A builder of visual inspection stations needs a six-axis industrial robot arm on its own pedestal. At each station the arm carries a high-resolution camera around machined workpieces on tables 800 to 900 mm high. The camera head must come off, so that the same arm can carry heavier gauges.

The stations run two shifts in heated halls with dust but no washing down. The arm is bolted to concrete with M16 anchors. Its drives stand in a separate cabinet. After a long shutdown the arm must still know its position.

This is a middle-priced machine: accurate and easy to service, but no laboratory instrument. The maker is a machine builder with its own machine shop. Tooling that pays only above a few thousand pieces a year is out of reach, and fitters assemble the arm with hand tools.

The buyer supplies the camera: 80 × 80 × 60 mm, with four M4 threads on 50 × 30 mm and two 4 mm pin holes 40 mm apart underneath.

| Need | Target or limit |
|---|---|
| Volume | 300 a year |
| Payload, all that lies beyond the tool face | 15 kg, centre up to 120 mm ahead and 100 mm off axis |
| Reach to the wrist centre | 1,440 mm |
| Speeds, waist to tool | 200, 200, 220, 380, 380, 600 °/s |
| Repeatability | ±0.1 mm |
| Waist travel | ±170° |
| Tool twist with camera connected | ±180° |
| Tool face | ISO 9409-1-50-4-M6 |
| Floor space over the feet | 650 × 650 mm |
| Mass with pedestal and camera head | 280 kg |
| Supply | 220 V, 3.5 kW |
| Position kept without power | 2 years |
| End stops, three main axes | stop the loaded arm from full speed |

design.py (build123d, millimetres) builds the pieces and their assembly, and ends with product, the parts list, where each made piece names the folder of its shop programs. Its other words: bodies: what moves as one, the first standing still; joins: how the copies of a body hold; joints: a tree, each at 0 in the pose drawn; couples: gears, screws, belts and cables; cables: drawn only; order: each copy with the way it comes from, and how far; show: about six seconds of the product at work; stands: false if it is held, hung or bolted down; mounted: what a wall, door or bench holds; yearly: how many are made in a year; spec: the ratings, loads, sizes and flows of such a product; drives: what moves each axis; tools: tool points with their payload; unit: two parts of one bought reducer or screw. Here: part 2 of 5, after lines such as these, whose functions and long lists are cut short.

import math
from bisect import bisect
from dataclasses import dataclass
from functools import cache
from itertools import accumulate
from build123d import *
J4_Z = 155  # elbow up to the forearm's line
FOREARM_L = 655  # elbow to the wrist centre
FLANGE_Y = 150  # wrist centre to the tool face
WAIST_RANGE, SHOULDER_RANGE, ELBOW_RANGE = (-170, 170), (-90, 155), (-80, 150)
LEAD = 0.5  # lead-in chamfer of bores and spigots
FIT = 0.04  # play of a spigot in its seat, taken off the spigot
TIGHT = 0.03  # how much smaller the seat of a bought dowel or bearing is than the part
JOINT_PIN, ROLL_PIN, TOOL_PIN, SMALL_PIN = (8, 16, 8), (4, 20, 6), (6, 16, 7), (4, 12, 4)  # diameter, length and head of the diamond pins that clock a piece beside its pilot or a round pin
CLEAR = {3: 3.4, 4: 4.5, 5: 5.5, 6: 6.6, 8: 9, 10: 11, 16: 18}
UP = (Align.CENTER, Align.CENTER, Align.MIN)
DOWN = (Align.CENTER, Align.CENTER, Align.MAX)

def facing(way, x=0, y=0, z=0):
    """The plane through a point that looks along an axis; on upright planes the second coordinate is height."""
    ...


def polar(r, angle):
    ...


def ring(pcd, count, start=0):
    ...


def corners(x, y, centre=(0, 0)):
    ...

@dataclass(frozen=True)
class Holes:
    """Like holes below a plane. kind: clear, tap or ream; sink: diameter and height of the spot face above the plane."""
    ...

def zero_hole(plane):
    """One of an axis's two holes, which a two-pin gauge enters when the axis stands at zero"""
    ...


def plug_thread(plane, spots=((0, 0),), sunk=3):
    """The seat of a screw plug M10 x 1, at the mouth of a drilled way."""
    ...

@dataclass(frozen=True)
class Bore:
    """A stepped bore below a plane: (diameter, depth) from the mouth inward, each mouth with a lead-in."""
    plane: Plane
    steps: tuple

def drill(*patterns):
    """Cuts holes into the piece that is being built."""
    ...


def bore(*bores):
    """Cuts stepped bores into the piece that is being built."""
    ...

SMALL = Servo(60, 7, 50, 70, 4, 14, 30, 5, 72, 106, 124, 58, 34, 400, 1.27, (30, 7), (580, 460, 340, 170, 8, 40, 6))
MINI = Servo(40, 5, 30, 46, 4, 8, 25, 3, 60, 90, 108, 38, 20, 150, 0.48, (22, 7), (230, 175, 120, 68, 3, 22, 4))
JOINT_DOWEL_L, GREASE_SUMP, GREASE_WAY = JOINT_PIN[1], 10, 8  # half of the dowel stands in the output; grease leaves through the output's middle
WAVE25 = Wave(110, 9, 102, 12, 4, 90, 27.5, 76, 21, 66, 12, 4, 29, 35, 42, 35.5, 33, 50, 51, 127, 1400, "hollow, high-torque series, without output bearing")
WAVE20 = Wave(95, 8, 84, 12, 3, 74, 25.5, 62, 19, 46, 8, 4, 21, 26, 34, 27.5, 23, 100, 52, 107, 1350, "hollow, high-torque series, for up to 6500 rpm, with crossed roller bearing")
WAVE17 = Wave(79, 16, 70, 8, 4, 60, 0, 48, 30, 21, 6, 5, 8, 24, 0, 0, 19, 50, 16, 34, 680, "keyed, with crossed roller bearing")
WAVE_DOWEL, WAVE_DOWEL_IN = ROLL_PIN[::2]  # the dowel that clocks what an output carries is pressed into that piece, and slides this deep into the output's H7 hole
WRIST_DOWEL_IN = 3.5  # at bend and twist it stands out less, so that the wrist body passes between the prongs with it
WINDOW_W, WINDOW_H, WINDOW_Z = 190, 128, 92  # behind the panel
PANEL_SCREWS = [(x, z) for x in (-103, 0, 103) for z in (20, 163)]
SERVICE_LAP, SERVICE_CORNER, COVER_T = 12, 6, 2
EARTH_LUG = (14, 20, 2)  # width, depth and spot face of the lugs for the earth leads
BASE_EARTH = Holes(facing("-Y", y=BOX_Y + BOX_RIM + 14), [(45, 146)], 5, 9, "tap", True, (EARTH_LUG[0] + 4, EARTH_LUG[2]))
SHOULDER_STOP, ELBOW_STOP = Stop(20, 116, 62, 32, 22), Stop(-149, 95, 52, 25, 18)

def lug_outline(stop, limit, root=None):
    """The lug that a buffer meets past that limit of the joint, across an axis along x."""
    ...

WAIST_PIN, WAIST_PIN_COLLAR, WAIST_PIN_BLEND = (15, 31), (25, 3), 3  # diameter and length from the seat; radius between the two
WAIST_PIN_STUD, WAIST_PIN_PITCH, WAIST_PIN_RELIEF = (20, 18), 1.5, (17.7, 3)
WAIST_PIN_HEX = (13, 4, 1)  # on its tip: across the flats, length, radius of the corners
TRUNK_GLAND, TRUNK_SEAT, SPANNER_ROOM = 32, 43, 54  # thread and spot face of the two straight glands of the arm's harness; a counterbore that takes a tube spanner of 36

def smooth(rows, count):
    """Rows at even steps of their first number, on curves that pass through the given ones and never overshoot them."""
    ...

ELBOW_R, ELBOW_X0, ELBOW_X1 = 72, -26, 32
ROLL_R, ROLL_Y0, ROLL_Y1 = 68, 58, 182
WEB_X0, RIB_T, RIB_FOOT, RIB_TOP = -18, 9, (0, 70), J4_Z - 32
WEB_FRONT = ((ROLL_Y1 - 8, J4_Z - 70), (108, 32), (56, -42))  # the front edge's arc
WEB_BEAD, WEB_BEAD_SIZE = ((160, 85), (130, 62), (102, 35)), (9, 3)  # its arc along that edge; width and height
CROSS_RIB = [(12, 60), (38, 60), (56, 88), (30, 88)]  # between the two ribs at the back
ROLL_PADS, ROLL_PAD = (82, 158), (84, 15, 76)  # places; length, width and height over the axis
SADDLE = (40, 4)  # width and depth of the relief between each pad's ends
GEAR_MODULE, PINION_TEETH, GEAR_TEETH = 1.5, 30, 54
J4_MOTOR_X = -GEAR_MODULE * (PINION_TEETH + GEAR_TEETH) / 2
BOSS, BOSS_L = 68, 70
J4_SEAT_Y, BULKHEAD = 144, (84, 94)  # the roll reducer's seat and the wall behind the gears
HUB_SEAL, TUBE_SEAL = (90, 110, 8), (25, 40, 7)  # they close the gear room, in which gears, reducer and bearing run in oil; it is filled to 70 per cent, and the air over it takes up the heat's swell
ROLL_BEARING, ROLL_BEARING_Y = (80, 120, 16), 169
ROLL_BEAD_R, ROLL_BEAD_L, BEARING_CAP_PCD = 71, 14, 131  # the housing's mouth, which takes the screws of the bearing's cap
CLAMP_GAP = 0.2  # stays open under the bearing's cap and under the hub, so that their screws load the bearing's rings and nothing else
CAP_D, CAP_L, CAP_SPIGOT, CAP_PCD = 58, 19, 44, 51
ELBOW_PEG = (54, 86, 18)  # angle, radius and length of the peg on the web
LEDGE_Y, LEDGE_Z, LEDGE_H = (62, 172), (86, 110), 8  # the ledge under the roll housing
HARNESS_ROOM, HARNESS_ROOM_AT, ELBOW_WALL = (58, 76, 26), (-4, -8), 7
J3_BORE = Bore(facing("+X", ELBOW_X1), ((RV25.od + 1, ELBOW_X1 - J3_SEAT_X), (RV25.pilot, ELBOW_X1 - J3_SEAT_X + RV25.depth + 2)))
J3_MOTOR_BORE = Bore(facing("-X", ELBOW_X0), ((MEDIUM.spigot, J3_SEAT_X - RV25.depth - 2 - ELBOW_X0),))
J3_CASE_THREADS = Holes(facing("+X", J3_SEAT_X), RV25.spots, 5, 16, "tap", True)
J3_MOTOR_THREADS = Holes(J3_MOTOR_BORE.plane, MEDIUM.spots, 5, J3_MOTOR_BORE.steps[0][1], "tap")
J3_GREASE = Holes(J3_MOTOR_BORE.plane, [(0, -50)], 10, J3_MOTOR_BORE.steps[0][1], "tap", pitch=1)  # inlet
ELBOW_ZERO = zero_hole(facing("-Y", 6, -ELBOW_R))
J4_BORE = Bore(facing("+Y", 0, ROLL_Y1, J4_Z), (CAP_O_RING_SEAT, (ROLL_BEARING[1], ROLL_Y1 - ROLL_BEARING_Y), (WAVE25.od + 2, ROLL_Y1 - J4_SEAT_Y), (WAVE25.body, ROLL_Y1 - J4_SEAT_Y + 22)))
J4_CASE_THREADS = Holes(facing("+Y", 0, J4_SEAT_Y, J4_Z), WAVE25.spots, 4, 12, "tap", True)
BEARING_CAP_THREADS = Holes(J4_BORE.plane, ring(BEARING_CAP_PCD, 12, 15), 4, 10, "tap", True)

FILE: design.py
CAP_BORE = Bore(facing("-Y", 0, ROLL_Y0, J4_Z), ((CAP_SPIGOT, ELBOW_WALL),))
CAP_THREADS = Holes(CAP_BORE.plane, ring(CAP_PCD, 3, 90), 3, ELBOW_WALL, "tap")
OIL_PLUGS = plug_thread(facing("-Y", 0, ROLL_Y0 + 2, J4_Z), [(-33, 39), (-33, -39)])  # filler and drain
OIL_WAYS = Holes(OIL_PLUGS.plane, OIL_PLUGS.spots, GREASE_WAY, BULKHEAD[1] - ROLL_Y0 + 1, blind=True)
TUBE_SEAL_BORE = Bore(facing("-Y", 0, BULKHEAD[0], J4_Z), ((TUBE_SEAL[1], TUBE_SEAL[2]), (30, BULKHEAD[1] - BULKHEAD[0])))
J4_MOTOR_BORE = Bore(facing("-Y", J4_MOTOR_X, ROLL_Y0, J4_Z), ((SMALL.spigot, BULKHEAD[1] - ROLL_Y0),))
J4_MOTOR_THREADS = Holes(J4_MOTOR_BORE.plane, SMALL.spots, 4, 10, "tap", True)
ROLL_PAD_THREADS = Holes(facing("+Z", z=J4_Z + ROLL_PAD[2]), [(x, y) for x in (-32, 32) for y in ROLL_PADS], 5, 8, "tap", True)
ELBOW_PORT = Holes(Plane((7, 124, 51), x_dir=(1, 0, 0), z_dir=(0, *polar(1, -49))), [(0, 0)], TRUNK_GLAND, 12, "tap", sink=(TRUNK_SEAT, 10), pitch=1.5)  # the harness enters
MOTOR_PORT = Holes(facing("-X", WEB_X0), [(-92, 70)], 25, 7, "tap", pitch=1.5)  # leads of the elbow and roll motors


def roll_pad():
    """A pad's plan, a little wider at the parting."""
    with BuildSketch() as pad:
        x, y = ROLL_PAD[0] / 2, ROLL_PAD[1] / 2
        Polygon((x, y - 0.5), (0, y + 0.5), (-x, y - 0.5), (-x, 0.5 - y), (0, -y - 0.5), (x, 0.5 - y), align=None)
        fillet([v for v in pad.vertices() if abs(v.X) > 1], 6)
    return pad.sketch


@cache
def elbow_skin():
    with BuildPart() as skin:
        with BuildSketch(Plane.XY) as drum:  # elbow reducer's housing, drafted from the middle plane
            Polygon((ELBOW_X0, 0), (ELBOW_X1, 0), (ELBOW_X1, ELBOW_R - 0.7), (0, ELBOW_R), (ELBOW_X0, ELBOW_R - 0.6), align=None)
            fillet(drum.vertices().group_by(Axis.X)[0].sort_by(Axis.Y)[-1], 4)
        revolve(axis=Axis.X)
        with BuildSketch(facing("-Y", 0, ROLL_Y0, J4_Z)) as boss:  # the roll motor's boss
            root = polar(ROLL_R - 2, 118)
            Polygon(root, (J4_MOTOR_X - BOSS / 2, BOSS / 2 - 3), (J4_MOTOR_X - BOSS / 2, 3 - BOSS / 2), (root[0], -root[1]), align=None)
            fillet(boss.vertices().group_by(Axis.X)[0], 8)
        extrude(amount=-BOSS_L - 10)
        with BuildSketch(Plane.XY.offset(J4_Z)):  # its drafted front
            Polygon((-ROLL_R - 40, ROLL_Y0 + BOSS_L - 4), (0, ROLL_Y0 + BOSS_L + 8), (0, ROLL_Y1), (-ROLL_R - 40, ROLL_Y1), align=None)
        extrude(amount=ROLL_R, both=True, mode=Mode.SUBTRACT)
        with BuildSketch(Plane.XY.offset(J4_Z)):
            bead = ROLL_Y1 - ROLL_BEAD_L
            Polygon((0, ROLL_Y0), (ROLL_R, ROLL_Y0), (ROLL_R, bead - 10), (ROLL_BEAD_R, bead), (ROLL_BEAD_R, ROLL_Y1), (0, ROLL_Y1), align=None)
        revolve(axis=Axis((0, 0, J4_Z), (0, 1, 0)))
        with BuildSketch(Plane.YZ) as web:
            with BuildLine():
                ThreePointArc(*WEB_FRONT)
                Polyline(WEB_FRONT[2], (20, 0), (34, 70), (ROLL_Y0 + 1, J4_Z - 62), (ROLL_Y0 + 3, J4_Z - 30), (WEB_FRONT[0][0], J4_Z - 30), WEB_FRONT[0])
            make_face()
        extrude(amount=ELBOW_X1, dir=(1, 0, 0), taper=1.2)
        extrude(web.sketch, amount=-WEB_X0, dir=(-1, 0, 0), taper=1.2)
        with BuildSketch(Plane.YZ.offset(ELBOW_X1 - 1)):
            SlotArc(Edge.make_three_point_arc(*WEB_BEAD), WEB_BEAD_SIZE[0])
        extrude(amount=WEB_BEAD_SIZE[1] + 1, dir=(1, 0, 0), taper=10)
        for x in (WEB_X0 + 3, ELBOW_X1 - RIB_T):  # two ribs at the back
            with BuildSketch(Plane.YZ.offset(x)):
                Polygon(RIB_FOOT, (RIB_FOOT[0] + 40, RIB_FOOT[1] - 15), (ROLL_Y0 + 8, RIB_TOP - 35), (ROLL_Y0 + 8, RIB_TOP), (ROLL_Y0 - 2, RIB_TOP), align=None)
            extrude(amount=RIB_T)
        with BuildSketch(Plane.YZ.offset(WEB_X0 + RIB_T)):
            Polygon(*CROSS_RIB, align=None)
        extrude(amount=ELBOW_X1 - WEB_X0 - 1.5 * RIB_T)
        with BuildSketch(Plane.XY.offset(J4_Z + 48)):  # pads for process gear
            with Locations([(0, y) for y in ROLL_PADS]):
                add(roll_pad())
        extrude(amount=ROLL_PAD[2] - 48)
        with BuildSketch(Plane.YZ.offset(ELBOW_X1 - 1)):
            with Locations(polar(ELBOW_PEG[1], 90 - ELBOW_PEG[0])):
                Circle(9)
        extrude(amount=ELBOW_PEG[2] + 1, taper=2)
        with BuildSketch(Plane.YZ.offset(ELBOW_X1 - 1)):
            with Locations((sum(LEDGE_Y) / 2, sum(LEDGE_Z) / 2)):
                RectangleRounded(LEDGE_Y[1] - LEDGE_Y[0], LEDGE_Z[1] - LEDGE_Z[0], 4)
        extrude(amount=LEDGE_H + 1, taper=10)
        for limit, foot in zip(ELBOW_RANGE, (0, ELBOW_X1 - RIB_T + 1)):  # each lug stands on an ear of the drum
            extrude(Plane.YZ.offset(foot) * lug_outline(ELBOW_STOP, limit, ELBOW_R - 14), amount=ELBOW_X1 - foot - 0.5, taper=1.1)
            extrude(Plane.YZ.offset(foot) * lug_outline(ELBOW_STOP, limit), amount=ELBOW_STOP.lug_x - foot, taper=1.1)
        extrude(Plane.YZ * lug_outline(ELBOW_STOP, ELBOW_RANGE[0], ELBOW_R - 14), amount=WEB_X0 / 2, taper=1.1)
    return skin.part


@cache
def elbow_room():
    """The gear room, and the harness room behind it that runs down into the web"""
    with BuildPart() as room:
        with BuildSketch(facing("+Y", 0, BULKHEAD[1], J4_Z)):
            Circle(WAVE25.body / 2 + 8)
            with Locations((-J4_MOTOR_X, 0)):
                Circle(SMALL.spigot / 2 + 2)
        extrude(amount=J4_SEAT_Y - 22 - BULKHEAD[1])
        with BuildSketch(facing("+Y", 0, ROLL_Y0 + ELBOW_WALL, J4_Z)):
            with Locations(HARNESS_ROOM_AT):
                RectangleRounded(*HARNESS_ROOM)
        extrude(amount=BULKHEAD[0] - ROLL_Y0 - ELBOW_WALL)
        with BuildSketch(Plane.YZ.offset(WEB_X0 + ELBOW_WALL)) as duct:
            back = ROLL_Y0 + ELBOW_WALL
            Polygon((back, J4_Z - 20), (BULKHEAD[0], J4_Z - 20), (BULKHEAD[0], J4_Z - 50), (BULKHEAD[0] + 4, J4_Z - 63), (150, J4_Z - 71), (102, 38), (80, 18), (52, 62), (back, J4_Z - 67), align=None)
            fillet([v for v in duct.vertices() if v.Y < J4_Z - 68], 5)
        extrude(amount=ELBOW_X1 - WEB_X0 - 2 * ELBOW_WALL, dir=(1, 0, 0))
    return room.part


def make_elbow_housing():
    with BuildPart() as elbow:
        add(elbow_skin())
        add(elbow_room(), mode=Mode.SUBTRACT)
        with Locations([(0, y, J4_Z + ROLL_PAD[2]) for y in ROLL_PADS]):
            Box(SADDLE[0], ROLL_PAD[1] + 2, SADDLE[1], align=DOWN, mode=Mode.SUBTRACT)
        bore(J3_BORE, J3_MOTOR_BORE, J4_BORE, CAP_BORE, TUBE_SEAL_BORE, J4_MOTOR_BORE)
        drill(J3_CASE_THREADS, J3_MOTOR_THREADS, J3_GREASE, J4_CASE_THREADS, J4_MOTOR_THREADS, BEARING_CAP_THREADS, CAP_THREADS, OIL_PLUGS, ROLL_PAD_THREADS, ELBOW_PORT, MOTOR_PORT, ELBOW_ZERO)
        drill(OIL_WAYS)
    return elbow.part


# ---------------------------------------------------------------- forearm (origin: the wrist centre)
ROOT_Y, ROOT_R, ROOT_T, ROOT_STEP_R = 196 - FOREARM_L, 70, 14, 56
ROOT_PCD, ROOT_SPIGOT, ROOT_WEB, ROOT_WAY, ROOT_SEAT = 48, 3, 19, 36, (62, 4)  # the forearm's screws lie inside its neck, on a faced seat
ROOT_DOWEL, ROOT_DOWEL_AT = (5, 12, 6), polar(37.5, 75)  # a diamond pin clocks the forearm beside the hub's spigot
FORK_PANEL, FORK_PANEL_Y, FORK_WINDOW, FORK_SCREWS = (74, 76, 8), -131, 62, corners(29, 30)  # the driver reaches those screws through the fork's rear wall
SIDE_X, PRONG_R, PRONG_X, FORK_X, FORK_Y, FORK_R = 77, 55, 35, 54, -128, 42  # so that the wrist swings clear of its cast faces
# y, half width, half height and fullness of the sections; the sides are cut off at SIDE_X
FOREARM_ROWS = [(ROOT_Y + 6, 53, 53, 2), (-430, 51, 50, 2), (-405, 54, 50, 2.2), (-375, 64, 51, 2.7), (-340, 77, 53, 3.5), (-300, 92, 55, 4.6), (-250, 102, 56, 6), (-190, 106, 56, 7), (-100, 106, 56, 7), (PRONG_R + 5, 106, 56, 7)]
CHEEK, CHEEK_HALF, CHEEK_BEVEL = [(53.5, ROOT_Y + ROOT_T), (52, -430), (55, -405), (65, -375), (76, -346)], 17, (9, 12)  # a flat band on each side of the neck: its plan, half its height, and its bevels
FOREARM_WALL, POCKET_X, WEB_T = 7, 60, 8
# y and half height of the covers' rim, of their face, and of the pockets under them
RIM = [(-338, 0), (-333, 21), (-317, 38), (-288, 48.5), (-245, 53), (-190, 54.5), (-100, 54.5), (0, 54.5)]
COVER_FACE = [(-288, 0), (-285, 15), (-273, 28), (-251, 36), (-218, 40), (-170, 41), (-90, 41), (0, 41)]
POCKET = [(-324, 0), (-320, 15), (-307, 28), (-283, 36.5), (-243, 41.5), (-190, 43), (-100, 43), (0, 43)]
GASKET_T, GASKET_WASHER = 1, (9, 4.3, 0.8)  # the screws close on washers that sit in the gasket, and so squeeze it by a fifth
GASKET_GAP = GASKET_WASHER[2]
COVER_H, COVER_WALL, COVER_NOSE, COVER_BOSS = 23, 4, 7, 16
COVER_LAND = 1.5  # the bevel ends on a plumb land, so that facing the rim leaves no feather edge
COVER_SCREWS = [(y, side * z) for y, z in ((-270, 44.5), (-155, 48.5), (-45, 48.5)) for side in (1, -1)]
TOP_PADS, TOP_PAD = (-306, -146), (54, 15, 59)  # places; length, width and height over the axis
HATCH_Y, HATCH, HATCH_Z, HATCH_T, HATCH_SCREWS = -215, (122, 60, 6), 54, 3, corners(53, 22)
BELT_C, BELT_X = 175, 82  # the bend motor lies ahead of the hatch's sockets and their plugs
MOTOR_WINDOWS = ((-213, -141, 64, 6), (-290, -141, 66, 14))  # from, to, height and corner of the openings under the right and the left cover
GUIDE_AT, GUIDE_ANGLE, GUIDE_SEAT = (65, -85, PRONG_R - 0.5), -40, (44, 10.5)  # the camera's leads leave the right prong outward, from a clamp in a shallow groove
J5_OUT_X, WRIST_HALF = 31, 33
J5_SEAT_X = J5_OUT_X + WAVE20.out_z - WAVE20.flange
BEARING = (70, 90, 10)  # 61814
MOTOR_PLATE, MOTOR_PLATE_T, MOTOR_PLATE_SCREWS, BELT_TAKE_UP = (108, 68), 5, corners(45, 14), 4  # the screws lie between the belt's runs
ROOT_BORE = Bore(facing("-Y", y=ROOT_Y), ((HUB_SEAL[0], ROOT_SPIGOT), (ROOT_WAY, ROOT_WEB + 1)))
ROOT_HOLES = Holes(facing("+Y", y=ROOT_Y + ROOT_WEB), ring(ROOT_PCD, 8, 22.5), CLEAR[6], ROOT_WEB - ROOT_SPIGOT)
ROOT_DOWEL_HOLE = Holes(facing("-Y", y=ROOT_Y + ROOT_SPIGOT), [(-ROOT_DOWEL_AT[0], ROOT_DOWEL_AT[1])], ROOT_DOWEL[0], ROOT_DOWEL[1] / 2 + 1, "ream", True)
FORK_THREADS = Holes(facing("+Y", y=FORK_PANEL_Y), FORK_SCREWS, 3, WEB_T, "tap")
FOREARM_EARTH = Holes(facing("-X", -POCKET_X - 4, -125, -24), [(0, 0)], 5, 9, "tap", True, BASE_EARTH.sink)  # under the left cover
FOREARM_ZEROS = [zero_hole(facing("+X", ROOT_R, ROOT_Y + ROOT_T / 2)), zero_hole(facing("+Z", PRONG_X + 3.5, 0, PRONG_R - 3.5))]
J5_BORE = Bore(facing("+X", SIDE_X), ((WAVE20.od + 1, SIDE_X - J5_SEAT_X), (WAVE20.body, SIDE_X - PRONG_X)))
BEARING_BORE = Bore(facing("-X", -SIDE_X), ((WAVE20.od + 1, SIDE_X - PRONG_X - 4 - BEARING[2]), (BEARING[1], SIDE_X - PRONG_X)))  # H7 and without a shoulder: the outer ring floats
J5_CASE_THREADS = Holes(facing("+X", J5_SEAT_X), WAVE20.spots, 3, J5_SEAT_X - PRONG_X, "tap")
MOTOR_PLATE_THREADS = Holes(facing("+X", POCKET_X, -BELT_C), MOTOR_PLATE_SCREWS, 4, WEB_T + 2, "tap", True)
COVER_THREADS = [Holes(facing(way, side * SIDE_X), [(side * y, z) for y, z in COVER_SCREWS], 4, 8, "tap", True) for way, side in (("+X", 1), ("-X", -1))]
HATCH_THREADS = Holes(facing("+Z", 0, HATCH_Y, HATCH_Z), HATCH_SCREWS, 3, 6, "tap", True)
TOP_PAD_THREADS = Holes(facing("+Z", z=TOP_PAD[2]), [(x, y) for x in (-18, 18) for y in TOP_PADS], 4, 8, "tap", True)
GUIDE_THREAD = Holes(Plane(GUIDE_AT, x_dir=(*polar(1, GUIDE_ANGLE), 0), z_dir=(0, 0, 1)), [(0, 0)], 4, 7, "tap", True)


def forearm_section(y, half, high, n):
    """A rounded section whose halves lean in from the parting plane by the draft."""
    edges, lean = [], math.tan(math.radians(2)) * high
    for side in (1, -1):
        turns = [k * math.pi / 400 for k in range(401)]
        rise = [math.sin(t) ** (2 / n) if 0 < k < 400 else 0 for k, t in enumerate(turns)]
        fine = [Vector((half - lean * r) * math.copysign(abs(math.cos(t)) ** (2 / n), math.cos(t)), y, side * high * r) for t, r in zip(turns, rise)]
        run = [0, *accumulate((b - a).length for a, b in zip(fine, fine[1:]))]
        spots = [(bisect(run, s := run[-1] * k / 16) - 1, s) for k in range(1, 16)]
        points = [fine[0], *(fine[i] + (fine[i + 1] - fine[i]) * ((s - run[i]) / (run[i + 1] - run[i])) for i, s in spots), fine[-1]]
        ways = [Vector(-lean, 0, way * side * high).normalized() * (run[-1] / 16) for way in (1, -1)]
        edges.append(Edge.make_spline(points, ways, parameters=list(range(17)), scale=False))
    return Wire(edges)


def cover_outline(rows, x, inset=0, at_rear=0):
    """A long rounded outline across x, with a half circle about the wrist centre at its front."""
    upper = [Vector(x, y + (inset + at_rear) * (1 - z / rows[-1][1]) ** 0.5, z * (1 - inset / rows[-1][1])) for y, z in rows]
    lower = [Vector(x, p.Y, -p.Z) for p in upper]
    over = Edge.make_spline(upper, [Vector(0, 0, 1), Vector(0, 1, 0)], scale=False)
    under = Edge.make_spline(lower[::-1], [Vector(0, -1, 0), Vector(0, 0, 1)], scale=False)
    return Wire([over, Edge.make_three_point_arc(upper[-1], (x, upper[-1].Z, 0), lower[-1]), under])


def pocket_face(x):
    """The pocket under a side cover, with a boss at each screw"""
    return Face(cover_outline(POCKET, x)) - [Face(Wire.make_circle(COVER_BOSS / 2, Plane((x, y, z), z_dir=(1, 0, 0)))) for y, z in COVER_SCREWS]


def cheek_plan(z, inset):
    """The outline of the neck's two bands at one height."""
    right, left = ([Vector(side * (x - inset), y, z) for x, y in CHEEK] for side in (1, -1))
    return Wire([Edge.make_spline(right), Edge.make_line(right[-1], left[-1]), Edge.make_spline(left[::-1]), Edge.make_line(left[0], right[0])])


@cache
def forearm_skin():
    """Neck, body and prongs in one, before the fork is opened."""
    with BuildPart() as skin:
        add(Solid.make_loft([forearm_section(*row) for row in smooth(FOREARM_ROWS, 34)]))
        with BuildSketch(Plane.YZ):  # the prongs' round ends
            with BuildLine():
                start = Vector(polar(PRONG_R, 84))
                back = start + Vector(polar(60, 174))
                ThreePointArc(start, (PRONG_R, 0), (start.X, -start.Y))
                Polyline(start, back, (back.X, 70), (ROOT_Y - 5, 70), (ROOT_Y - 5, -70), (back.X, -70), (back.X, -back.Y), (start.X, -start.Y))
            make_face()
        extrude(amount=SIDE_X, both=True, mode=Mode.INTERSECT)
        levels = ((-CHEEK_HALF - CHEEK_BEVEL[0], CHEEK_BEVEL[1]), (-CHEEK_HALF, 0.5), (0, 0), (CHEEK_HALF, 0.5), (CHEEK_HALF + CHEEK_BEVEL[0], CHEEK_BEVEL[1]))
        add(Solid.make_loft([cheek_plan(*level) for level in levels], ruled=True))
        with BuildSketch(Plane.XY):
            seat = ROOT_Y + ROOT_T
            Polygon((0, ROOT_Y), (ROOT_R, ROOT_Y), (ROOT_R, seat), (ROOT_STEP_R, seat), (ROOT_STEP_R, seat + 3), (ROOT_STEP_R - 10, seat + 12), (0, seat + 12), align=None)
        revolve(axis=Axis.Y)
        with BuildSketch(Plane.XY.offset(TOP_PAD[2] - 10)):
            with Locations([(0, y) for y in TOP_PADS]):
                SlotOverall(TOP_PAD[0] + 2, TOP_PAD[1] + 2)
        extrude(amount=10, taper=5)
    return skin.part


@cache
def fork_gap():
    """The opening in which the wrist swings, with a sunk panel in its rear wall."""
    with BuildPart() as gap:
        with BuildSketch() as plan:
            with Locations((0, FORK_Y)):
                Rectangle(2 * FORK_X, PRONG_R + 25 - FORK_Y, align=(Align.CENTER, Align.MIN))
            fillet(plan.vertices().group_by(Axis.Y)[0], FORK_R)
        extrude(amount=PRONG_R + 20, both=True)
        for side in (1, -1):  # the bosses round the bend axis stay
            with Locations(facing("+X" if side > 0 else "-X", side * PRONG_X)):
                Cone(PRONG_R - 4, PRONG_R - 2, FORK_X - PRONG_X + 1, align=UP, mode=Mode.SUBTRACT)
        with BuildSketch(FORK_THREADS.plane):
            RectangleRounded(*FORK_PANEL)
        extrude(amount=FORK_R)
    return gap.part


@cache
def forearm_room():
    """The hollow neck, the bend motor's room and the pockets under the covers"""
    with BuildPart() as room:
        rows = [(y, min(half - FOREARM_WALL - 1, POCKET_X - WEB_T), high - FOREARM_WALL - 4 * (y > -350), min(n, 5)) for y, half, high, n in FOREARM_ROWS[1:8]]
        rows = [(ROOT_Y + ROOT_WEB + 2, *rows[0][1:]), *rows, (FORK_PANEL_Y - WEB_T, *rows[-1][1:])]
        add(Solid.make_loft([forearm_section(*row) for row in smooth(rows, 24)]))
        for side in (1, -1):
            extrude(pocket_face(side * POCKET_X), amount=SIDE_X - POCKET_X + 6, dir=(side, 0, 0))
        for side, (y0, y1, high, corner) in zip((1, -1), MOTOR_WINDOWS):  # the motor passes in at the right; its encoder and the leads lie at the left
            with BuildSketch(Plane.YZ.offset(side * SIDE_X)):
                with Locations(((y0 + y1) / 2, 0)):
                    RectangleRounded(y1 - y0, high, corner)
            extrude(amount=side * (20 - SIDE_X))
        with BuildSketch(facing("+Z", 0, HATCH_Y, HATCH_Z + 8)):
            RectangleRounded(HATCH[0] - 34, HATCH[1] - 18, 8)
        extrude(amount=-30)
        with Locations(FORK_THREADS.plane.offset(1)):
            Cylinder(FORK_WINDOW / 2, WEB_T + 2, align=DOWN)
        with Locations(FOREARM_EARTH.seats(EARTH_LUG[2])):
            Cylinder(EARTH_LUG[0] / 2, EARTH_LUG[1] / 2, align=DOWN, mode=Mode.SUBTRACT)
    return room.part


def make_forearm():
    with BuildPart() as forearm:
        add(forearm_skin())
        add(fork_gap(), mode=Mode.SUBTRACT)
        add(forearm_room(), mode=Mode.SUBTRACT)
        with BuildSketch(HATCH_THREADS.plane):
            RectangleRounded(HATCH[0] + 1, HATCH[1] + 1, HATCH[2] + 0.5)
        extrude(amount=6, mode=Mode.SUBTRACT)
        with Locations(GUIDE_THREAD.plane):
            Box(*GUIDE_SEAT, 3, align=UP, mode=Mode.SUBTRACT)
        with Locations(ROOT_HOLES.plane):
            Cylinder(ROOT_SEAT[0] / 2, ROOT_SEAT[1], align=UP, mode=Mode.SUBTRACT)
        bore(ROOT_BORE, J5_BORE, BEARING_BORE)
        drill(ROOT_HOLES, ROOT_DOWEL_HOLE, FORK_THREADS, J5_CASE_THREADS, MOTOR_PLATE_THREADS, *COVER_THREADS, HATCH_THREADS, TOP_PAD_THREADS, GUIDE_THREAD, FOREARM_EARTH, *FOREARM_ZEROS)
    return forearm.part


def make_fork_cover():
    """Floors the panel in the fork's rear wall, bedded in sealant."""
    with BuildPart() as cover:
        with BuildSketch():
            RectangleRounded(FORK_PANEL[0] - 3, FORK_PANEL[1] - 3, FORK_PANEL[2] - 1.5)
            with Locations(FORK_SCREWS):
                Circle(CLEAR[3] / 2, mode=Mode.SUBTRACT)
        extrude(amount=COVER_T)
    return cover.part


COVER_HOLES = Holes(facing("+X", 5), COVER_SCREWS, CLEAR[4], 5, sink=(8, COVER_H))


@cache
def cover_body(hollow=False):
    """A side cover's outside, or the room within it; its rim lies on x = 0."""
    wall = COVER_WALL * hollow
    with BuildPart() as cover:
        rims = [cover_outline(RIM, x, 1.6 * wall, 2 * wall) for x in ((0,) if hollow else (0, COVER_LAND))]
        add(Solid.make_loft([*rims, cover_outline(COVER_FACE, COVER_H, 1.3 * wall, 2 * wall)], ruled=True))
        if hollow:
            split(bisect_by=Plane.YZ.offset(COVER_H - wall), keep=Keep.BOTTOM)
        split(bisect_by=Plane((COVER_H - wall, 2, 0), z_dir=(*polar(1, COVER_NOSE), 0)), keep=Keep.BOTTOM)
        if hollow:
            with BuildSketch(Plane.YZ):  # screw bosses
                with Locations(COVER_SCREWS):
                    Circle(COVER_BOSS / 2)
            extrude(amount=COVER_H, mode=Mode.SUBTRACT)
    return cover.part


def make_side_cover():
    with BuildPart() as cover:
        add(cover_body())
        add(cover_body(True), mode=Mode.SUBTRACT)
        drill(COVER_HOLES)
    return cover.part


def make_cover_gasket():
    with BuildPart() as gasket:
        extrude(Face(cover_outline(RIM, 0)) - pocket_face(0), amount=GASKET_T, dir=(1, 0, 0))
        with BuildSketch(Plane.YZ):
            with Locations(COVER_SCREWS):
                Circle(GASKET_WASHER[0] / 2)
        extrude(amount=GASKET_T, mode=Mode.SUBTRACT)
        with Locations(Plane.YZ):
            Cylinder(WAVE20.od / 2 + 1, 4 * GASKET_T, mode=Mode.SUBTRACT)
    return gasket.part


# ---------------------------------------------------------------- wrist body (origin: the wrist centre)
BARREL_R, NECK_HIGH, WRIST_ROOM_X = 48, 44, 25
TWIST_R, TWIST_Y0, TWIST_Y1, TWIST_CONE = 51, 57, 102, (41, 75)  # and passes 3 clear of each prong

J6_SEAT_Y, ADAPTER_T, JOURNAL_PILOT, JOURNAL_PCD, NOSE_PILOT, NOSE_PCD = 74, 8, 55, 63, 84, 93
J5_PAD = (60, 2)  # diameter and height of the pad in which the output screws' seats are faced
J6_BORE = Bore(facing("+Y", y=TWIST_Y1), ((NOSE_PILOT, 3), (WAVE17.od, TWIST_Y1 - J6_SEAT_Y), (60, TWIST_Y1 - TWIST_Y0 - 3)))
J6_CASE_THREADS = Holes(facing("+Y", y=J6_SEAT_Y), WAVE17.spots, 4, 7.5, "tap", True)
NOSE_THREADS = Holes(J6_BORE.plane, ring(NOSE_PCD, 4, 45), 3, 8, "tap", True)
J5_OUT_BORE = Bore(facing("+X", WRIST_HALF), ((WAVE20.out_d, WRIST_HALF - J5_OUT_X), (WAVE20.shaft + 4, WRIST_HALF - WRIST_ROOM_X + J5_PAD[1])))
JOURNAL_BORE = Bore(facing("-X", -WRIST_HALF), ((JOURNAL_PILOT, WRIST_HALF - WRIST_ROOM_X),))
J5_OUT_HOLES = Holes(facing("-X", WRIST_ROOM_X), WAVE20.out_spots, CLEAR[4], J5_OUT_X - WRIST_ROOM_X, sink=(8, J5_PAD[1]))
J5_DOWEL = Holes(facing("+X", J5_OUT_X), [(-WAVE20.dowel_spot[0], WAVE20.dowel_spot[1])], WAVE_DOWEL - TIGHT, J5_OUT_X - WRIST_ROOM_X + J5_PAD[1], "ream")
WRIST_ZERO = zero_hole(facing("+Z", WRIST_HALF - 4, 0, BARREL_R))
JOURNAL_THREADS = Holes(JOURNAL_BORE.plane, ring(JOURNAL_PCD, 6), 3, WRIST_HALF - WRIST_ROOM_X, "tap")


def barrel_outline(r, high, front):
    """The barrel about the bend axis, with flats that run forward."""
    with BuildSketch(Plane.YZ) as outline:
        Circle(r)
        Polygon((0, -high), (front, -high + 3), (front, high - 3), (0, high), align=None)
    return outline.sketch


@cache
def wrist_skin():
    with BuildPart() as skin:
        extrude(barrel_outline(BARREL_R, NECK_HIGH + 1, TWIST_CONE[1]), amount=WRIST_HALF, both=True)
        with BuildSketch(Plane.XY) as housing:
            Polygon((0, TWIST_Y0), (TWIST_CONE[0], TWIST_Y0), (TWIST_R, TWIST_CONE[1]), (TWIST_R, TWIST_Y1), (0, TWIST_Y1), align=None)
            fillet(housing.vertices().group_by(Axis.X)[-1].sort_by(Axis.Y)[0], 8)
        revolve(axis=Axis.Y)
    return skin.part


@cache
def wrist_room():
    """Holds the twist motor"""
    with BuildPart() as room:
        extrude(barrel_outline(BARREL_R - 6, 30, TWIST_Y0 + 4), amount=WRIST_ROOM_X, both=True)
        with Locations(J5_OUT_HOLES.plane):
            Cylinder(J5_PAD[0] / 2, J5_PAD[1], align=UP, mode=Mode.SUBTRACT)
    return room.part


def make_wrist_body():
    with BuildPart() as wrist:
        add(wrist_skin())
        add(wrist_room(), mode=Mode.SUBTRACT)
        bore(J6_BORE, J5_OUT_BORE, JOURNAL_BORE)
        drill(J6_CASE_THREADS, NOSE_THREADS, J5_OUT_HOLES, J5_DOWEL, JOURNAL_THREADS, WRIST_ZERO)
    return wrist.part


# ---------------------------------------------------------------- turned pieces: outside and inside as (diameter, z), z rising
def turned(outside, inside):
    """Revolves the wall between two profiles into the piece that is being built."""
    points = [(d / 2, 0, z) for d, z in [*outside, *inside[::-1]]]
    revolve(Face(Wire.make_polygon(points)), Axis.Z)


def stepped(*steps, inner=False, edge=LEAD):
    """A profile from (diameter, from, to) steps, with a chamfer on every edge that stands out."""
    sign, points = -1 if inner else 1, []
    for k, (d, a, b) in enumerate(steps):
        free = [j < 0 or j == len(steps) or sign * (d - steps[j][0]) > 2 * edge for j in (k - 1, k + 1)]
        free = [f and d > 0 for f in free]
        points += [(d - 2 * sign * edge, a), (d, a + edge)] if free[0] else [(d, a)]
        points += [(d, b - edge), (d - 2 * sign * edge, b)] if free[1] else [(d, b)]
    return points


J4_OUT_Y = J4_SEAT_Y + WAVE25.out_z
HUB_FACE, HUB_RING_T, HUB_SEAT, HUB_SCREW_Z = ROOT_Y + ROOT_SPIGOT + FOREARM_L - J4_OUT_Y, 7, ROLL_BEARING[0] + 0.01, 22
HUB_COLLAR, HUB_SHOULDER, HUB_D = ROLL_BEARING_Y - J4_OUT_Y, ROLL_BEARING_Y + ROLL_BEARING[2] - J4_OUT_Y, HUB_SEAL[0] - FIT
HUB_BACK = HUB_RING_T + CLAMP_GAP
TUBE_HEAD, TUBE_HEAD_Z = 30, 12  # the cable tube's head is pressed into the hub as far as a shoulder
ROLL_HUB = (stepped((HUB_SEAT, HUB_BACK, HUB_SHOULDER), (HUB_D, HUB_SHOULDER, HUB_FACE)), stepped((TUBE_SEAL[0] + 1, HUB_BACK, TUBE_HEAD_Z), (TUBE_HEAD, TUBE_HEAD_Z, HUB_FACE), inner=True))
ROLL_HUB_HOLES = Holes(facing("+Z", z=HUB_SCREW_Z), WAVE25.out_spots, CLEAR[4], HUB_SCREW_Z - HUB_BACK, sink=(7.5, HUB_FACE - HUB_SCREW_Z))
ROLL_HUB_THREADS = Holes(facing("+Z", z=HUB_FACE), ROOT_HOLES.spots, 6, 14, "tap", True)
ROLL_HUB_DOWELS = [Holes(ROLL_HUB_THREADS.plane, [ROOT_DOWEL_AT], ROOT_DOWEL[0] - TIGHT, ROOT_DOWEL[1] / 2, "ream", True), Holes(facing("-Z", z=HUB_BACK), [(WAVE25.dowel_spot[0], -WAVE25.dowel_spot[1])], WAVE_DOWEL, 8, "ream", True)]
HUB_RING = (stepped((HUB_D, -2, HUB_COLLAR), (ROLL_BEARING[0] - FIT, HUB_COLLAR, HUB_RING_T)), stepped((WAVE25.out_d, -2, 0), (WAVE25.shaft + 4, 0, HUB_RING_T), inner=True))
HUB_RING_HOLES = Holes(facing("+Z", z=HUB_RING_T), WAVE25.out_spots, CLEAR[4], HUB_RING_T)
HUB_RING_DOWEL = Holes(HUB_RING_HOLES.plane, [WAVE25.dowel_spot], WAVE_DOWEL - TIGHT, HUB_RING_T, "ream")
BEARING_CAP_Y = ROLL_Y1 + CLAMP_GAP
BEARING_CAP_L, BEARING_CAP_RECESS = ROOT_Y + FOREARM_L - BEARING_CAP_Y - 1, ROLL_BEARING_Y + ROLL_BEARING[2] - BEARING_CAP_Y
BEARING_CAP = (stepped((2 * ROLL_BEAD_R, 0, BEARING_CAP_L)),
               stepped((ROLL_BEARING[1] + FIT, 0, BEARING_CAP_RECESS), (HUB_SEAL[1] - 5, BEARING_CAP_RECESS, BEARING_CAP_L - HUB_SEAL[2]), (HUB_SEAL[1], BEARING_CAP_L - HUB_SEAL[2], BEARING_CAP_L), inner=True))
BEARING_CAP_HOLES = Holes(facing("+Z", z=8), BEARING_CAP_THREADS.spots, CLEAR[4], 8, sink=(7.5, BEARING_CAP_L - 8))
BEARING_CAP_ZERO = zero_hole(facing("-X", -ROLL_BEAD_R, 0, BEARING_CAP_L / 2))
CABLE_TUBE_BORE, TUBE_TAPER, TUBE_LAND = 21, (23, 3), 14  # the taper leads the seal's lip on to a hardened and ground land
TUBE_END, TUBE_FACE = BULKHEAD[0] - 1 - J4_OUT_Y, HUB_FACE - LEAD
CABLE_TUBE = ([(TUBE_TAPER[0], TUBE_END), (TUBE_SEAL[0], TUBE_END + TUBE_TAPER[1]), *stepped((TUBE_SEAL[0], TUBE_END, TUBE_HEAD_Z), (TUBE_HEAD + TIGHT, TUBE_HEAD_Z, TUBE_FACE))[2:]], stepped((CABLE_TUBE_BORE, TUBE_END, TUBE_FACE), inner=True))
TUBE_O_RING, TUBE_GROOVE = (27, 1.5), (27.6, TUBE_FACE - 6, TUBE_FACE - 4)  # diameter of its groove in the head, from and to
GEAR_W, GEAR_RECESS, BACKLASH = 14, 3, 0.1
ROLL_GEAR = (stepped((GEAR_MODULE * (GEAR_TEETH + 2), -GEAR_RECESS, GEAR_W - GEAR_RECESS), edge=0.3), stepped((WAVE25.in_d, -GEAR_RECESS, 0), (WAVE25.bore, 0, GEAR_W - GEAR_RECESS), inner=True))
ROLL_GEAR_HOLES = Holes(facing("+Z", z=GEAR_W - GEAR_RECESS), WAVE25.in_spots, CLEAR[3], GEAR_W - GEAR_RECESS)
PINION_GAP, PINION_HUB, PINION_L, PINION_W, PINION_BORE = 5, 28, 51, 16, SMALL.shaft  # H7 on the motor's shaft; the key drives it, and a set screw on the key holds it
ROLL_PINION = (stepped((PINION_HUB, 0, PINION_L - PINION_W), (GEAR_MODULE * (PINION_TEETH + 2), PINION_L - PINION_W, PINION_L), edge=0.3), stepped((PINION_BORE, 0, PINION_L), inner=True))
KEY_TOP = SMALL.shaft / 2 + SMALL.key / 2 - 0.5
KEYWAY_TO = KEY_TOP + 0.3
PINION_SET_SCREW = Holes(facing("+X", PINION_HUB / 2, 0, 12), [(0, 0)], 4, PINION_HUB / 2 - KEYWAY_TO, "tap")
CAP_REACH, CAP_BORE_D = 5, CAP_SPIGOT - 6
REAR_CAP = (stepped((CAP_SPIGOT - 0.2, -CAP_REACH, 0), (CAP_D, 0, CAP_L), edge=0.3), [(CAP_BORE_D + 1, -CAP_REACH), (CAP_BORE_D, LEAD - CAP_REACH), (CAP_BORE_D, CAP_L - 3), (0, CAP_L - 3), (0, CAP_L)])
CAP_HOLES = Holes(facing("+Z", z=CAP_L), CAP_THREADS.spots, CLEAR[3], CAP_L)
JOURNAL_L, JOURNAL_SHOULDER, JOURNAL_SEAT = PRONG_X + 2 + BEARING[2] - WRIST_HALF, BEARING[0] + 5, BEARING[0] + 0.01  # k5
RETAINER_BORE, RETAINER_T = 52, 4  # under the journal's screws; it shuts the bearing's inner ring in against the journal's shoulder
RETAINER_PLAY, RETAINER_PILOT_L = 0.3, 2  # on the pilot that centres it, at the journal's end
JOURNAL = (stepped((JOURNAL_PILOT - FIT, -4, 0), (JOURNAL_SHOULDER, 0, JOURNAL_L - BEARING[2]), (JOURNAL_SEAT, JOURNAL_L - BEARING[2], JOURNAL_L), (RETAINER_BORE - RETAINER_PLAY, JOURNAL_L, JOURNAL_L + RETAINER_PILOT_L)),
           stepped((40, -4, JOURNAL_L + RETAINER_PILOT_L), inner=True, edge=1.5))
JOURNAL_HOLES = Holes(facing("+Z", z=JOURNAL_L), JOURNAL_THREADS.spots, CLEAR[3], JOURNAL_L)
RETAINER_HOLES = Holes(facing("+Z", z=RETAINER_T), JOURNAL_HOLES.spots, CLEAR[3], RETAINER_T)
# HTD 5M pulleys
BELT_PITCH, BELT_W, PULLEY_TEETH, PULLEY_OD, GROOVE_W, GROOVE_DEPTH = 5, 9, 30, 46.6, 3.3, 2.2
PULLEY_FACE, PULLEY_FLANGE, PULLEY_FLANGE_T, PULLEY_HUB, PULLEY_HUB_L = 11, 51, 1.5, 30, 9
MOTOR_PULLEY_L = PULLEY_HUB_L + PULLEY_FLANGE_T + PULLEY_FACE
MOTOR_PULLEY = (stepped((PULLEY_HUB, 0, PULLEY_HUB_L), (PULLEY_FLANGE, PULLEY_HUB_L, MOTOR_PULLEY_L - PULLEY_FACE), (PULLEY_OD, MOTOR_PULLEY_L - PULLEY_FACE, MOTOR_PULLEY_L), edge=0.3), stepped((SMALL.shaft, 0, MOTOR_PULLEY_L), inner=True))
PULLEY_SET_SCREW = Holes(facing("+X", PULLEY_HUB / 2, 0, PULLEY_HUB_L / 2), [(0, 0)], 4, PULLEY_HUB / 2 - KEYWAY_TO, "tap")
BEND_RECESS, BEND_PULLEY_WEB, BEND_FLANGE_T = 5, 5, 3.5  # the flange runs 3 clear of the cover's cast inside
BEND_PULLEY_TOP = PULLEY_FACE - BEND_RECESS
BEND_PULLEY = (stepped((PULLEY_OD, -BEND_RECESS, BEND_PULLEY_TOP), (PULLEY_FLANGE, BEND_PULLEY_TOP, BEND_PULLEY_TOP + BEND_FLANGE_T), edge=0.3),
               stepped((WAVE20.in_d, -BEND_RECESS, 0), (WAVE20.bore, 0, BEND_PULLEY_WEB), (35, BEND_PULLEY_WEB, BEND_PULLEY_TOP + BEND_FLANGE_T), inner=True))
BEND_PULLEY_HOLES = Holes(facing("+Z", z=BEND_PULLEY_WEB), WAVE20.in_spots, CLEAR[3], BEND_PULLEY_WEB)
ADAPTER = (stepped((WAVE17.od - FIT, 0, ADAPTER_T)), stepped((MINI.spigot, 0, ADAPTER_T), inner=True))
ADAPTER_HOLES = Holes(facing("+Z", z=ADAPTER_T), WAVE17.spots, CLEAR[4], ADAPTER_T)
ADAPTER_THREADS = Holes(ADAPTER_HOLES.plane, MINI.spots, 4, ADAPTER_T, "tap")
FLANGE_SEAL, NOSE_L = (50, 72, 8), 19
WRIST_NOSE = ([(NOSE_PILOT - 2 * FIT - 1, -2.5), (NOSE_PILOT - 2 * FIT, -2), (NOSE_PILOT - 2 * FIT, 0), (100, 0), (100, 6), (88, NOSE_L - 2), (84, NOSE_L)],
              stepped((WAVE17.od, -2.5, 2), (WAVE17.body + 4, 2, NOSE_L - FLANGE_SEAL[2]), (FLANGE_SEAL[1], NOSE_L - FLANGE_SEAL[2], NOSE_L), inner=True))
NOSE_HOLES = Holes(facing("+Z", z=5), NOSE_THREADS.spots, CLEAR[3], 5, sink=(6, NOSE_L - 5))
NOSE_ZERO = zero_hole(facing("+Y", 0, 50, 3))
J6_OUT_Y = J6_SEAT_Y + ADAPTER_T + WAVE17.out_z
FLANGE_L, FLANGE_D, FLANGE_SPIGOT, FLANGE_NECK = FLANGE_Y - J6_OUT_Y, 74, 10, 11
ISO_PCD, ISO_RECESS, ISO_RIM, ISO_DEPTH = 50, 31.5, 63, 6  # tool face to ISO 9409-1-50-4-M6: recess H7, rim h8, and an open pin hole 6 H7
TOOL_FLANGE = (stepped((FLANGE_SPIGOT - FIT, -3, 0), (FLANGE_SEAL[0], 0, FLANGE_NECK), (FLANGE_D, FLANGE_NECK, FLANGE_L - ISO_DEPTH), (ISO_RIM - FIT / 2, FLANGE_L - ISO_DEPTH, FLANGE_L)),
               [(0, -3), (0, FLANGE_L - ISO_DEPTH), (ISO_RECESS, FLANGE_L - ISO_DEPTH), (ISO_RECESS, FLANGE_L - LEAD), (ISO_RECESS + 2 * LEAD, FLANGE_L)])
FLANGE_HOLES = Holes(facing("+Z", z=17), WAVE17.out_spots, CLEAR[5], 17, sink=(9, FLANGE_L - ISO_DEPTH - 17))
TOOL_THREADS = Holes(facing("+Z", z=FLANGE_L), ring(ISO_PCD, 4, 45), 6, 12, "tap", True)
TOOL_DOWEL = Holes(TOOL_THREADS.plane, [(0, -ISO_PCD / 2)], 6, 8, "ream", True)
J6_DOWEL = Holes(facing("-Z"), [(WAVE17.dowel_spot[0], -WAVE17.dowel_spot[1])], WAVE_DOWEL - TIGHT, SMALL_PIN[1] - WRIST_DOWEL_IN, "ream", True)
FLANGE_ZERO = zero_hole(facing("+Y", 0, FLANGE_D / 2, FLANGE_NECK + 4))
WAIST_STOP = ([*stepped((WAIST_PIN_STUD[0], -WAIST_PIN_STUD[1], 0), edge=WAIST_PIN_PITCH)[:2], (WAIST_PIN_STUD[0], 0), *stepped((WAIST_PIN_COLLAR[0], 0, WAIST_PIN_COLLAR[1]), (WAIST_PIN[0], WAIST_PIN_COLLAR[1], WAIST_PIN[1]))],
              [(0, -WAIST_PIN_STUD[1]), (0, WAIST_PIN[1])])


def tooth_gaps(teeth):
    """The gaps between involute teeth of 20 degrees; a tooth stands on +x."""
    pitch = GEAR_MODULE * teeth / 2
    base, root, tip = pitch * math.cos(math.radians(20)), pitch - 1.25 * GEAR_MODULE, pitch + GEAR_MODULE + 0.3
    involute = lambda r: math.tan(a := math.acos(min(base / r, 1))) - a
    half = lambda r: math.degrees(math.pi / (2 * teeth) + BACKLASH / (2 * pitch) - involute(pitch) + involute(r))
    radii = [root + (tip - root) * k / 5 for k in range(6)]
    with BuildSketch() as gap:
        with BuildLine():
            flanks = [[polar(r, 180 / teeth + side * half(r)) for r in radii] for side in (-1, 1)]
            Spline(*flanks[0])
            Line(flanks[0][-1], flanks[1][-1])
            Spline(*flanks[1][::-1])
            Line(flanks[1][0], flanks[0][0])
        make_face()
    with BuildSketch() as gaps:
        with PolarLocations(0, teeth):
            add(gap.sketch)
    return gaps.sketch


def belt_grooves():
    with BuildSketch() as grooves:
        with PolarLocations(PULLEY_OD / 2 - GROOVE_DEPTH + GROOVE_W, PULLEY_TEETH):
            SlotOverall(2 * GROOVE_W, GROOVE_W)
    return grooves.sketch


def keyway(length):
    Box(KEYWAY_TO, SMALL.key, length, align=(Align.MIN, Align.CENTER, Align.MIN), mode=Mode.SUBTRACT)


def waist_stop_hexagon(offset=0):
    with BuildSketch() as outline:
        RegularPolygon(WAIST_PIN_HEX[0] / 2 + offset, 6, major_radius=False)
        fillet(outline.vertices(), WAIST_PIN_HEX[2] + offset)
    return outline.sketch


def make_waist_stop():
    """Of soft, hot-rolled steel: a blow bends it before a casting is overloaded, and it is then renewed"""
    with BuildPart() as pin:
        turned(*WAIST_STOP)
        fillet(pin.edges().filter_by(GeomType.CIRCLE).filter_by(lambda e: abs(e.radius - WAIST_PIN[0] / 2) < 0.01).sort_by(Axis.Z)[0], WAIST_PIN_BLEND)
        sleeve(WAIST_PIN_STUD[0] + 1, WAIST_PIN_RELIEF[0], -WAIST_PIN_RELIEF[1], 0, Mode.SUBTRACT)
        with BuildSketch(Plane.XY.offset(WAIST_PIN[1])):
            Circle(WAIST_PIN[0])
            add(waist_stop_hexagon(), mode=Mode.SUBTRACT)
        extrude(amount=-WAIST_PIN_HEX[1], mode=Mode.SUBTRACT)
    return pin.part


def make_roll_hub():
    with BuildPart() as hub:
        turned(*ROLL_HUB)
        drill(ROLL_HUB_HOLES, ROLL_HUB_THREADS, *ROLL_HUB_DOWELS)
    return hub.part


def make_hub_ring():
    with BuildPart() as collar:
        turned(*HUB_RING)
        drill(HUB_RING_HOLES, HUB_RING_DOWEL)
    return collar.part


def make_bearing_cap():
    with BuildPart() as cap:
        turned(*BEARING_CAP)
        drill(BEARING_CAP_HOLES, BEARING_CAP_ZERO)
    return cap.part


def make_cable_tube():
    with BuildPart() as tube:
        turned(*CABLE_TUBE)
        sleeve(TUBE_HEAD + 1, *TUBE_GROOVE, Mode.SUBTRACT)
    return tube.part


def make_roll_gear():
    with BuildPart() as gear:
        turned(*ROLL_GEAR)
        extrude(Pos(Z=-GEAR_RECESS) * tooth_gaps(GEAR_TEETH), amount=GEAR_W, dir=(0, 0, 1), mode=Mode.SUBTRACT)
        drill(ROLL_GEAR_HOLES)
    return gear.part


def make_roll_pinion():
    with BuildPart() as pinion:
        turned(*ROLL_PINION)
        extrude(Pos(Z=PINION_L - PINION_W) * tooth_gaps(PINION_TEETH), amount=PINION_W, dir=(0, 0, 1), mode=Mode.SUBTRACT)
        keyway(PINION_L)
        drill(PINION_SET_SCREW)
    return pinion.part


def make_rear_cap():
    with BuildPart() as cap:
        turned(*REAR_CAP)
        drill(CAP_HOLES)
    return cap.part


def make_bend_journal():
    with BuildPart() as journal:
        turned(*JOURNAL)
        drill(JOURNAL_HOLES)
    return journal.part


def make_bearing_retainer():
    with BuildPart() as retainer:
        with BuildSketch():
            Circle(JOURNAL_SHOULDER / 2)
            Circle(RETAINER_BORE / 2, mode=Mode.SUBTRACT)
        extrude(amount=RETAINER_T)
        drill(RETAINER_HOLES)
    return retainer.part


def make_motor_pulley():
    with BuildPart() as pulley:
        turned(*MOTOR_PULLEY)
        extrude(Pos(Z=MOTOR_PULLEY_L - PULLEY_FACE) * belt_grooves(), amount=PULLEY_FACE, dir=(0, 0, 1), mode=Mode.SUBTRACT)
        keyway(MOTOR_PULLEY_L)
        drill(PULLEY_SET_SCREW)
    return pulley.part


def make_bend_pulley():
    with BuildPart() as pulley:
        turned(*BEND_PULLEY)
        extrude(Pos(Z=-BEND_RECESS) * belt_grooves(), amount=PULLEY_FACE, dir=(0, 0, 1), mode=Mode.SUBTRACT)
        drill(BEND_PULLEY_HOLES)
    return pulley.part


def make_motor_adapter():
    with BuildPart() as adapter:
        turned(*ADAPTER)
        drill(ADAPTER_HOLES, ADAPTER_THREADS)
    return adapter.part


def make_wrist_nose():
    with BuildPart() as nose:
        turned(*WRIST_NOSE)
        drill(NOSE_HOLES, NOSE_ZERO)
    return nose.part


def make_tool_flange():
    with BuildPart() as flange:
        turned(*TOOL_FLANGE)
        drill(FLANGE_HOLES, TOOL_THREADS, TOOL_DOWEL, J6_DOWEL, FLANGE_ZERO)
    return flange.part


# ---------------------------------------------------------------- plates
PANEL, PANEL_Z, PANEL_T = (220, 164, 6), 91, 4
MAIN_PLUG_AT, MAIN_PLUG_CUT, MAIN_PLUG_SCREWS = (-73, 90), (35, 108), (16, 65)  # bulkhead housing, size 24 B
MODULE_PITCH, MODULES = 14.7, [(3, 1, 6)] * 2 + [(3, 2, 4)] * 2 + [(9, 3, 1.5)] * 2  # columns, rows and diameter of its contacts: 40 A, 16 A and 4 A
PANEL_PORTS, PANEL_PORT_D = [(34, 24), (75, 24)], 4  # two small holes over the gasket's lower bar
BUTTON_AT, BUTTON_D, SOCKET_D = (-16, 140), 22, 16
PANEL_SOCKETS, HATCH_SOCKETS = [(-27, z) for z in (102, 72, 42)], [(-13, -3), (13, -3)]
BOARD, BOARD_AT, BOARD_T, STANDOFF_D, STANDOFF_L = (88, 104, 3), (47, 85), 1.6, 4.2, 10
BOARD_HOLES = corners(BOARD[0] / 2 - 4.5, BOARD[1] / 2 - 4.5)
CELL_ROWS, CELL_RIVETS = (33, -2.5), (15.9, 3.8)  # two holders for C cells, IEC R14; place and diameter of their plastic rivets
BOARD_HEADER = (0, -43, 7)  # middle and height of the header for the six encoders' battery pairs
STANDOFFS = corners(*BOARD_HOLES[0], BOARD_AT)
STANDOFF_HOLES = Holes(facing("+Z", z=PANEL_T), STANDOFFS, STANDOFF_D, PANEL_T)
MAIN_PLUG_THREADS = Holes(facing("+Z", z=PANEL_T), corners(*MAIN_PLUG_SCREWS, MAIN_PLUG_AT), 4, PANEL_T, "tap")
MOTOR_PLATE_BORE = Bore(facing("-Z"), ((SMALL.spigot, MOTOR_PLATE_T),))
MOTOR_PLATE_TAPS = Holes(facing("-Z"), SMALL.spots, 4, MOTOR_PLATE_T, "tap")


def make_connector_panel():
    with BuildPart() as panel:
        with BuildSketch():
            with Locations((0, PANEL_Z)):
                RectangleRounded(*PANEL)
            with Locations(MAIN_PLUG_AT):
                RectangleRounded(*MAIN_PLUG_CUT, 2, mode=Mode.SUBTRACT)
            for spots, d in ((PANEL_SCREWS, CLEAR[4]), ([BUTTON_AT], BUTTON_D + 0.4), (PANEL_SOCKETS, SOCKET_D + 0.3), (PANEL_PORTS, PANEL_PORT_D)):
                with Locations(spots):
                    Circle(d / 2, mode=Mode.SUBTRACT)
        extrude(amount=PANEL_T)
        drill(MAIN_PLUG_THREADS, STANDOFF_HOLES)
    return panel.part


def make_panel_gasket():
    with BuildPart() as gasket:
        with BuildSketch():
            with Locations((0, PANEL_Z)):
                RectangleRounded(*PANEL)
            with Locations((0, WINDOW_Z)):
                RectangleRounded(WINDOW_W, WINDOW_H, 8, mode=Mode.SUBTRACT)
            with Locations(PANEL_SCREWS):
                Circle(GASKET_WASHER[0] / 2, mode=Mode.SUBTRACT)
        extrude(amount=GASKET_T)
    return gasket.part


def make_battery_board():
    with BuildPart() as board:
        with BuildSketch():
            RectangleRounded(*BOARD)
            with Locations(BOARD_HOLES):
                Circle(1.6, mode=Mode.SUBTRACT)
            with Locations([(side * CELL_RIVETS[0], y) for y in CELL_ROWS for side in (1, -1)]):
                Circle(CELL_RIVETS[1] / 2, mode=Mode.SUBTRACT)
        extrude(amount=BOARD_T)
    return board.part


def make_hatch():
    """Bedded in sealant"""
    with BuildPart() as hatch:
        with BuildSketch():
            RectangleRounded(*HATCH)
            for spots, d in ((HATCH_SCREWS, CLEAR[3]), (HATCH_SOCKETS, SOCKET_D + 0.3)):
                with Locations(spots):
                    Circle(d / 2, mode=Mode.SUBTRACT)
        extrude(amount=HATCH_T)
    return hatch.part


def make_motor_plate():
    """Slides in its slots to tension the belt"""
    with BuildPart() as plate:
        with BuildSketch():
            RectangleRounded(*MOTOR_PLATE, 6)
            with Locations(MOTOR_PLATE_SCREWS):
                SlotCenterToCenter(BELT_TAKE_UP, CLEAR[4], mode=Mode.SUBTRACT)
        extrude(amount=MOTOR_PLATE_T)
        bore(MOTOR_PLATE_BORE)
        drill(MOTOR_PLATE_TAPS)
    return plate.part


# ---------------------------------------------------------------- camera head (origin: middle of the tool face)
BRACKET_W, BRACKET_T, SHELF_T, SHELF_L = 80, 10, 15, 125
CASE, CASE_WALL, CASE_CHAMFER, CASE_Y0, CASE_Y1, CASE_Z, CASE_PLATE = 150, 5, 7, 65, 147, 80, 3
CASE_SCREWS = [*corners(45, 70), *corners(70, 45)]
HOOD, HOOD_L, HOOD_CHAMFER, HOOD_BORE, HOOD_SCREWS = 76, 34, 6, 58, corners(28, 28)
CAMERA, CAMERA_Y0, CAMERA_L, CAMERA_SCREWS = 80, 70, 60, corners(25, 15, (0, 100))
CAMERA_SOCKETS = [(-26, -14), (-8, -24)]
CAMERA_DOWELS, CAMERA_DOWEL, CAMERA_DOWEL_IN = [(0, 78), (0, 118)], SMALL_PIN[:2], SMALL_PIN[2]  # a round pin and a diamond pin locate the camera
SPACER, SPACER_SHANK, SPACERS = (8, 4.3, 15), 5.5, corners(32, 15, (0, 89))  # pressed into the case's floor, they hold the case apart from the camera
LEAD_CLAMP, LEAD_CLAMP_BORES, LEAD_CLAMP_AT = (24, 10, 10), ((-6.5, 6), (6.5, 4.5)), (24, 24)  # grips the camera's two leads, on the forearm and on the shelf
REAR_SLOT, REAR_WINDOW = (56, 18, 19), (-38, 3, -2)  # length, width, height; left, right, top
SIDE_SLOT, HIGH_SLOT = (34, 6, 106, -8), (44, 4, 106, 58)  # length, width, y, height; the high one is in the left wall only
TOP_HOLES, TOP_VENTS = [(-12, 117), (12, 117)], [(-25, 104), (25, 104)]
BRACKET_HOLES = Holes(facing("-Y"), TOOL_THREADS.spots, CLEAR[6], BRACKET_T)
BRACKET_DOWEL = Holes(facing("-Y"), TOOL_DOWEL.spots, 6 - TIGHT, BRACKET_T, "ream")
SHELF_HOLES = Holes(facing("+Z", z=BRACKET_W / 2), CAMERA_SCREWS, CLEAR[4], SHELF_T)
SHELF_DOWELS = Holes(SHELF_HOLES.plane, CAMERA_DOWELS, CAMERA_DOWEL[0] - TIGHT, SHELF_T, "ream")
SHELF_THREADS = Holes(SHELF_HOLES.plane, [LEAD_CLAMP_AT, *SPACERS], 4, SHELF_T, "tap")
CASE_THREADS = [Holes(facing(way, 0, y, CASE_Z), CASE_SCREWS, 3, 8, "tap", True) for way, y in (("-Y", CASE_Y0), ("+Y", CASE_Y1))]
CASE_FLOOR_HOLES = Holes(facing("-Z", z=CASE_Z - CASE / 2), [(x, -y) for x, y in SPACERS], SPACER_SHANK - TIGHT, CASE_WALL, "ream")
CASE_DRIVER_HOLES = Holes(CASE_FLOOR_HOLES.plane, [(x, -y) for x, y in CAMERA_SCREWS], 8, CASE_WALL)  # the camera's own screws go in here
CASE_TOP_HOLES = Holes(facing("+Z", z=CASE_Z + CASE / 2), TOP_HOLES, 6, CASE_WALL, "tap")
CASE_TOP_VENTS = Holes(CASE_TOP_HOLES.plane, TOP_VENTS, 3, CASE_WALL)
HOOD_BORES = Bore(facing("+Z", z=HOOD_L), ((HOOD_BORE + 6, 3), (HOOD_BORE, HOOD_L)))
HOOD_THREADS = Holes(facing("-Z"), HOOD_SCREWS, 3, 8, "tap", True)


def octagon(size, corner):
    half = size / 2
    return [(x, y) for k in range(4) for x, y in (turn((half, half - corner), k), turn((half - corner, half), k))]


def turn(point, quarters):
    return turn((-point[1], point[0]), quarters - 1) if quarters else point


def case_inside():
    """The extrusion's hollow, with a rib for each screw."""
    inner, rib = CASE / 2 - CASE_WALL, CASE / 2 - 2 * CASE_WALL
    side = [(inner, -66), (inner, -53), (rib, -49), (rib, -41), (inner, -37), (inner, 37), (rib, 41), (rib, 49), (inner, 53), (inner, 66)]
    return [turn(p, k) for k in range(4) for p in side]


def make_camera_bracket():
    with BuildPart() as bracket:
        with BuildSketch(Plane.YZ):
            half = BRACKET_W / 2
            Polygon((0, -half), (BRACKET_T, -half), (BRACKET_T, half - SHELF_T), (SHELF_L, half - SHELF_T), (SHELF_L, half), (0, half), align=None)
        extrude(amount=BRACKET_W / 2, both=True)
        with BuildSketch(facing("-Y")):
            Circle((ISO_RECESS - FIT) / 2)
        extrude(amount=SHELF_T - BRACKET_T)
        chamfer(bracket.faces().sort_by(Axis.Y)[0].edges(), LEAD)
        drill(BRACKET_HOLES, BRACKET_DOWEL, SHELF_HOLES, SHELF_DOWELS, SHELF_THREADS)
    return bracket.part


def make_camera_sleeve():
    with BuildPart() as sleeve:
        with BuildSketch(facing("+Y", 0, CASE_Y0, CASE_Z)):
            Polygon(*octagon(CASE, CASE_CHAMFER), align=None)
            Polygon(*case_inside(), align=None, mode=Mode.SUBTRACT)
        extrude(amount=CASE_Y1 - CASE_Y0)
        for slot in (SIDE_SLOT, HIGH_SLOT):  # vents
            with BuildSketch(Plane.YZ):
                with Locations((slot[2], CASE_Z + slot[3])):
                    SlotOverall(*slot[:2])
            extrude(amount=-CASE, both=slot is SIDE_SLOT, mode=Mode.SUBTRACT)
        drill(*CASE_THREADS, CASE_FLOOR_HOLES, CASE_DRIVER_HOLES, CASE_TOP_HOLES, CASE_TOP_VENTS)
    return sleeve.part
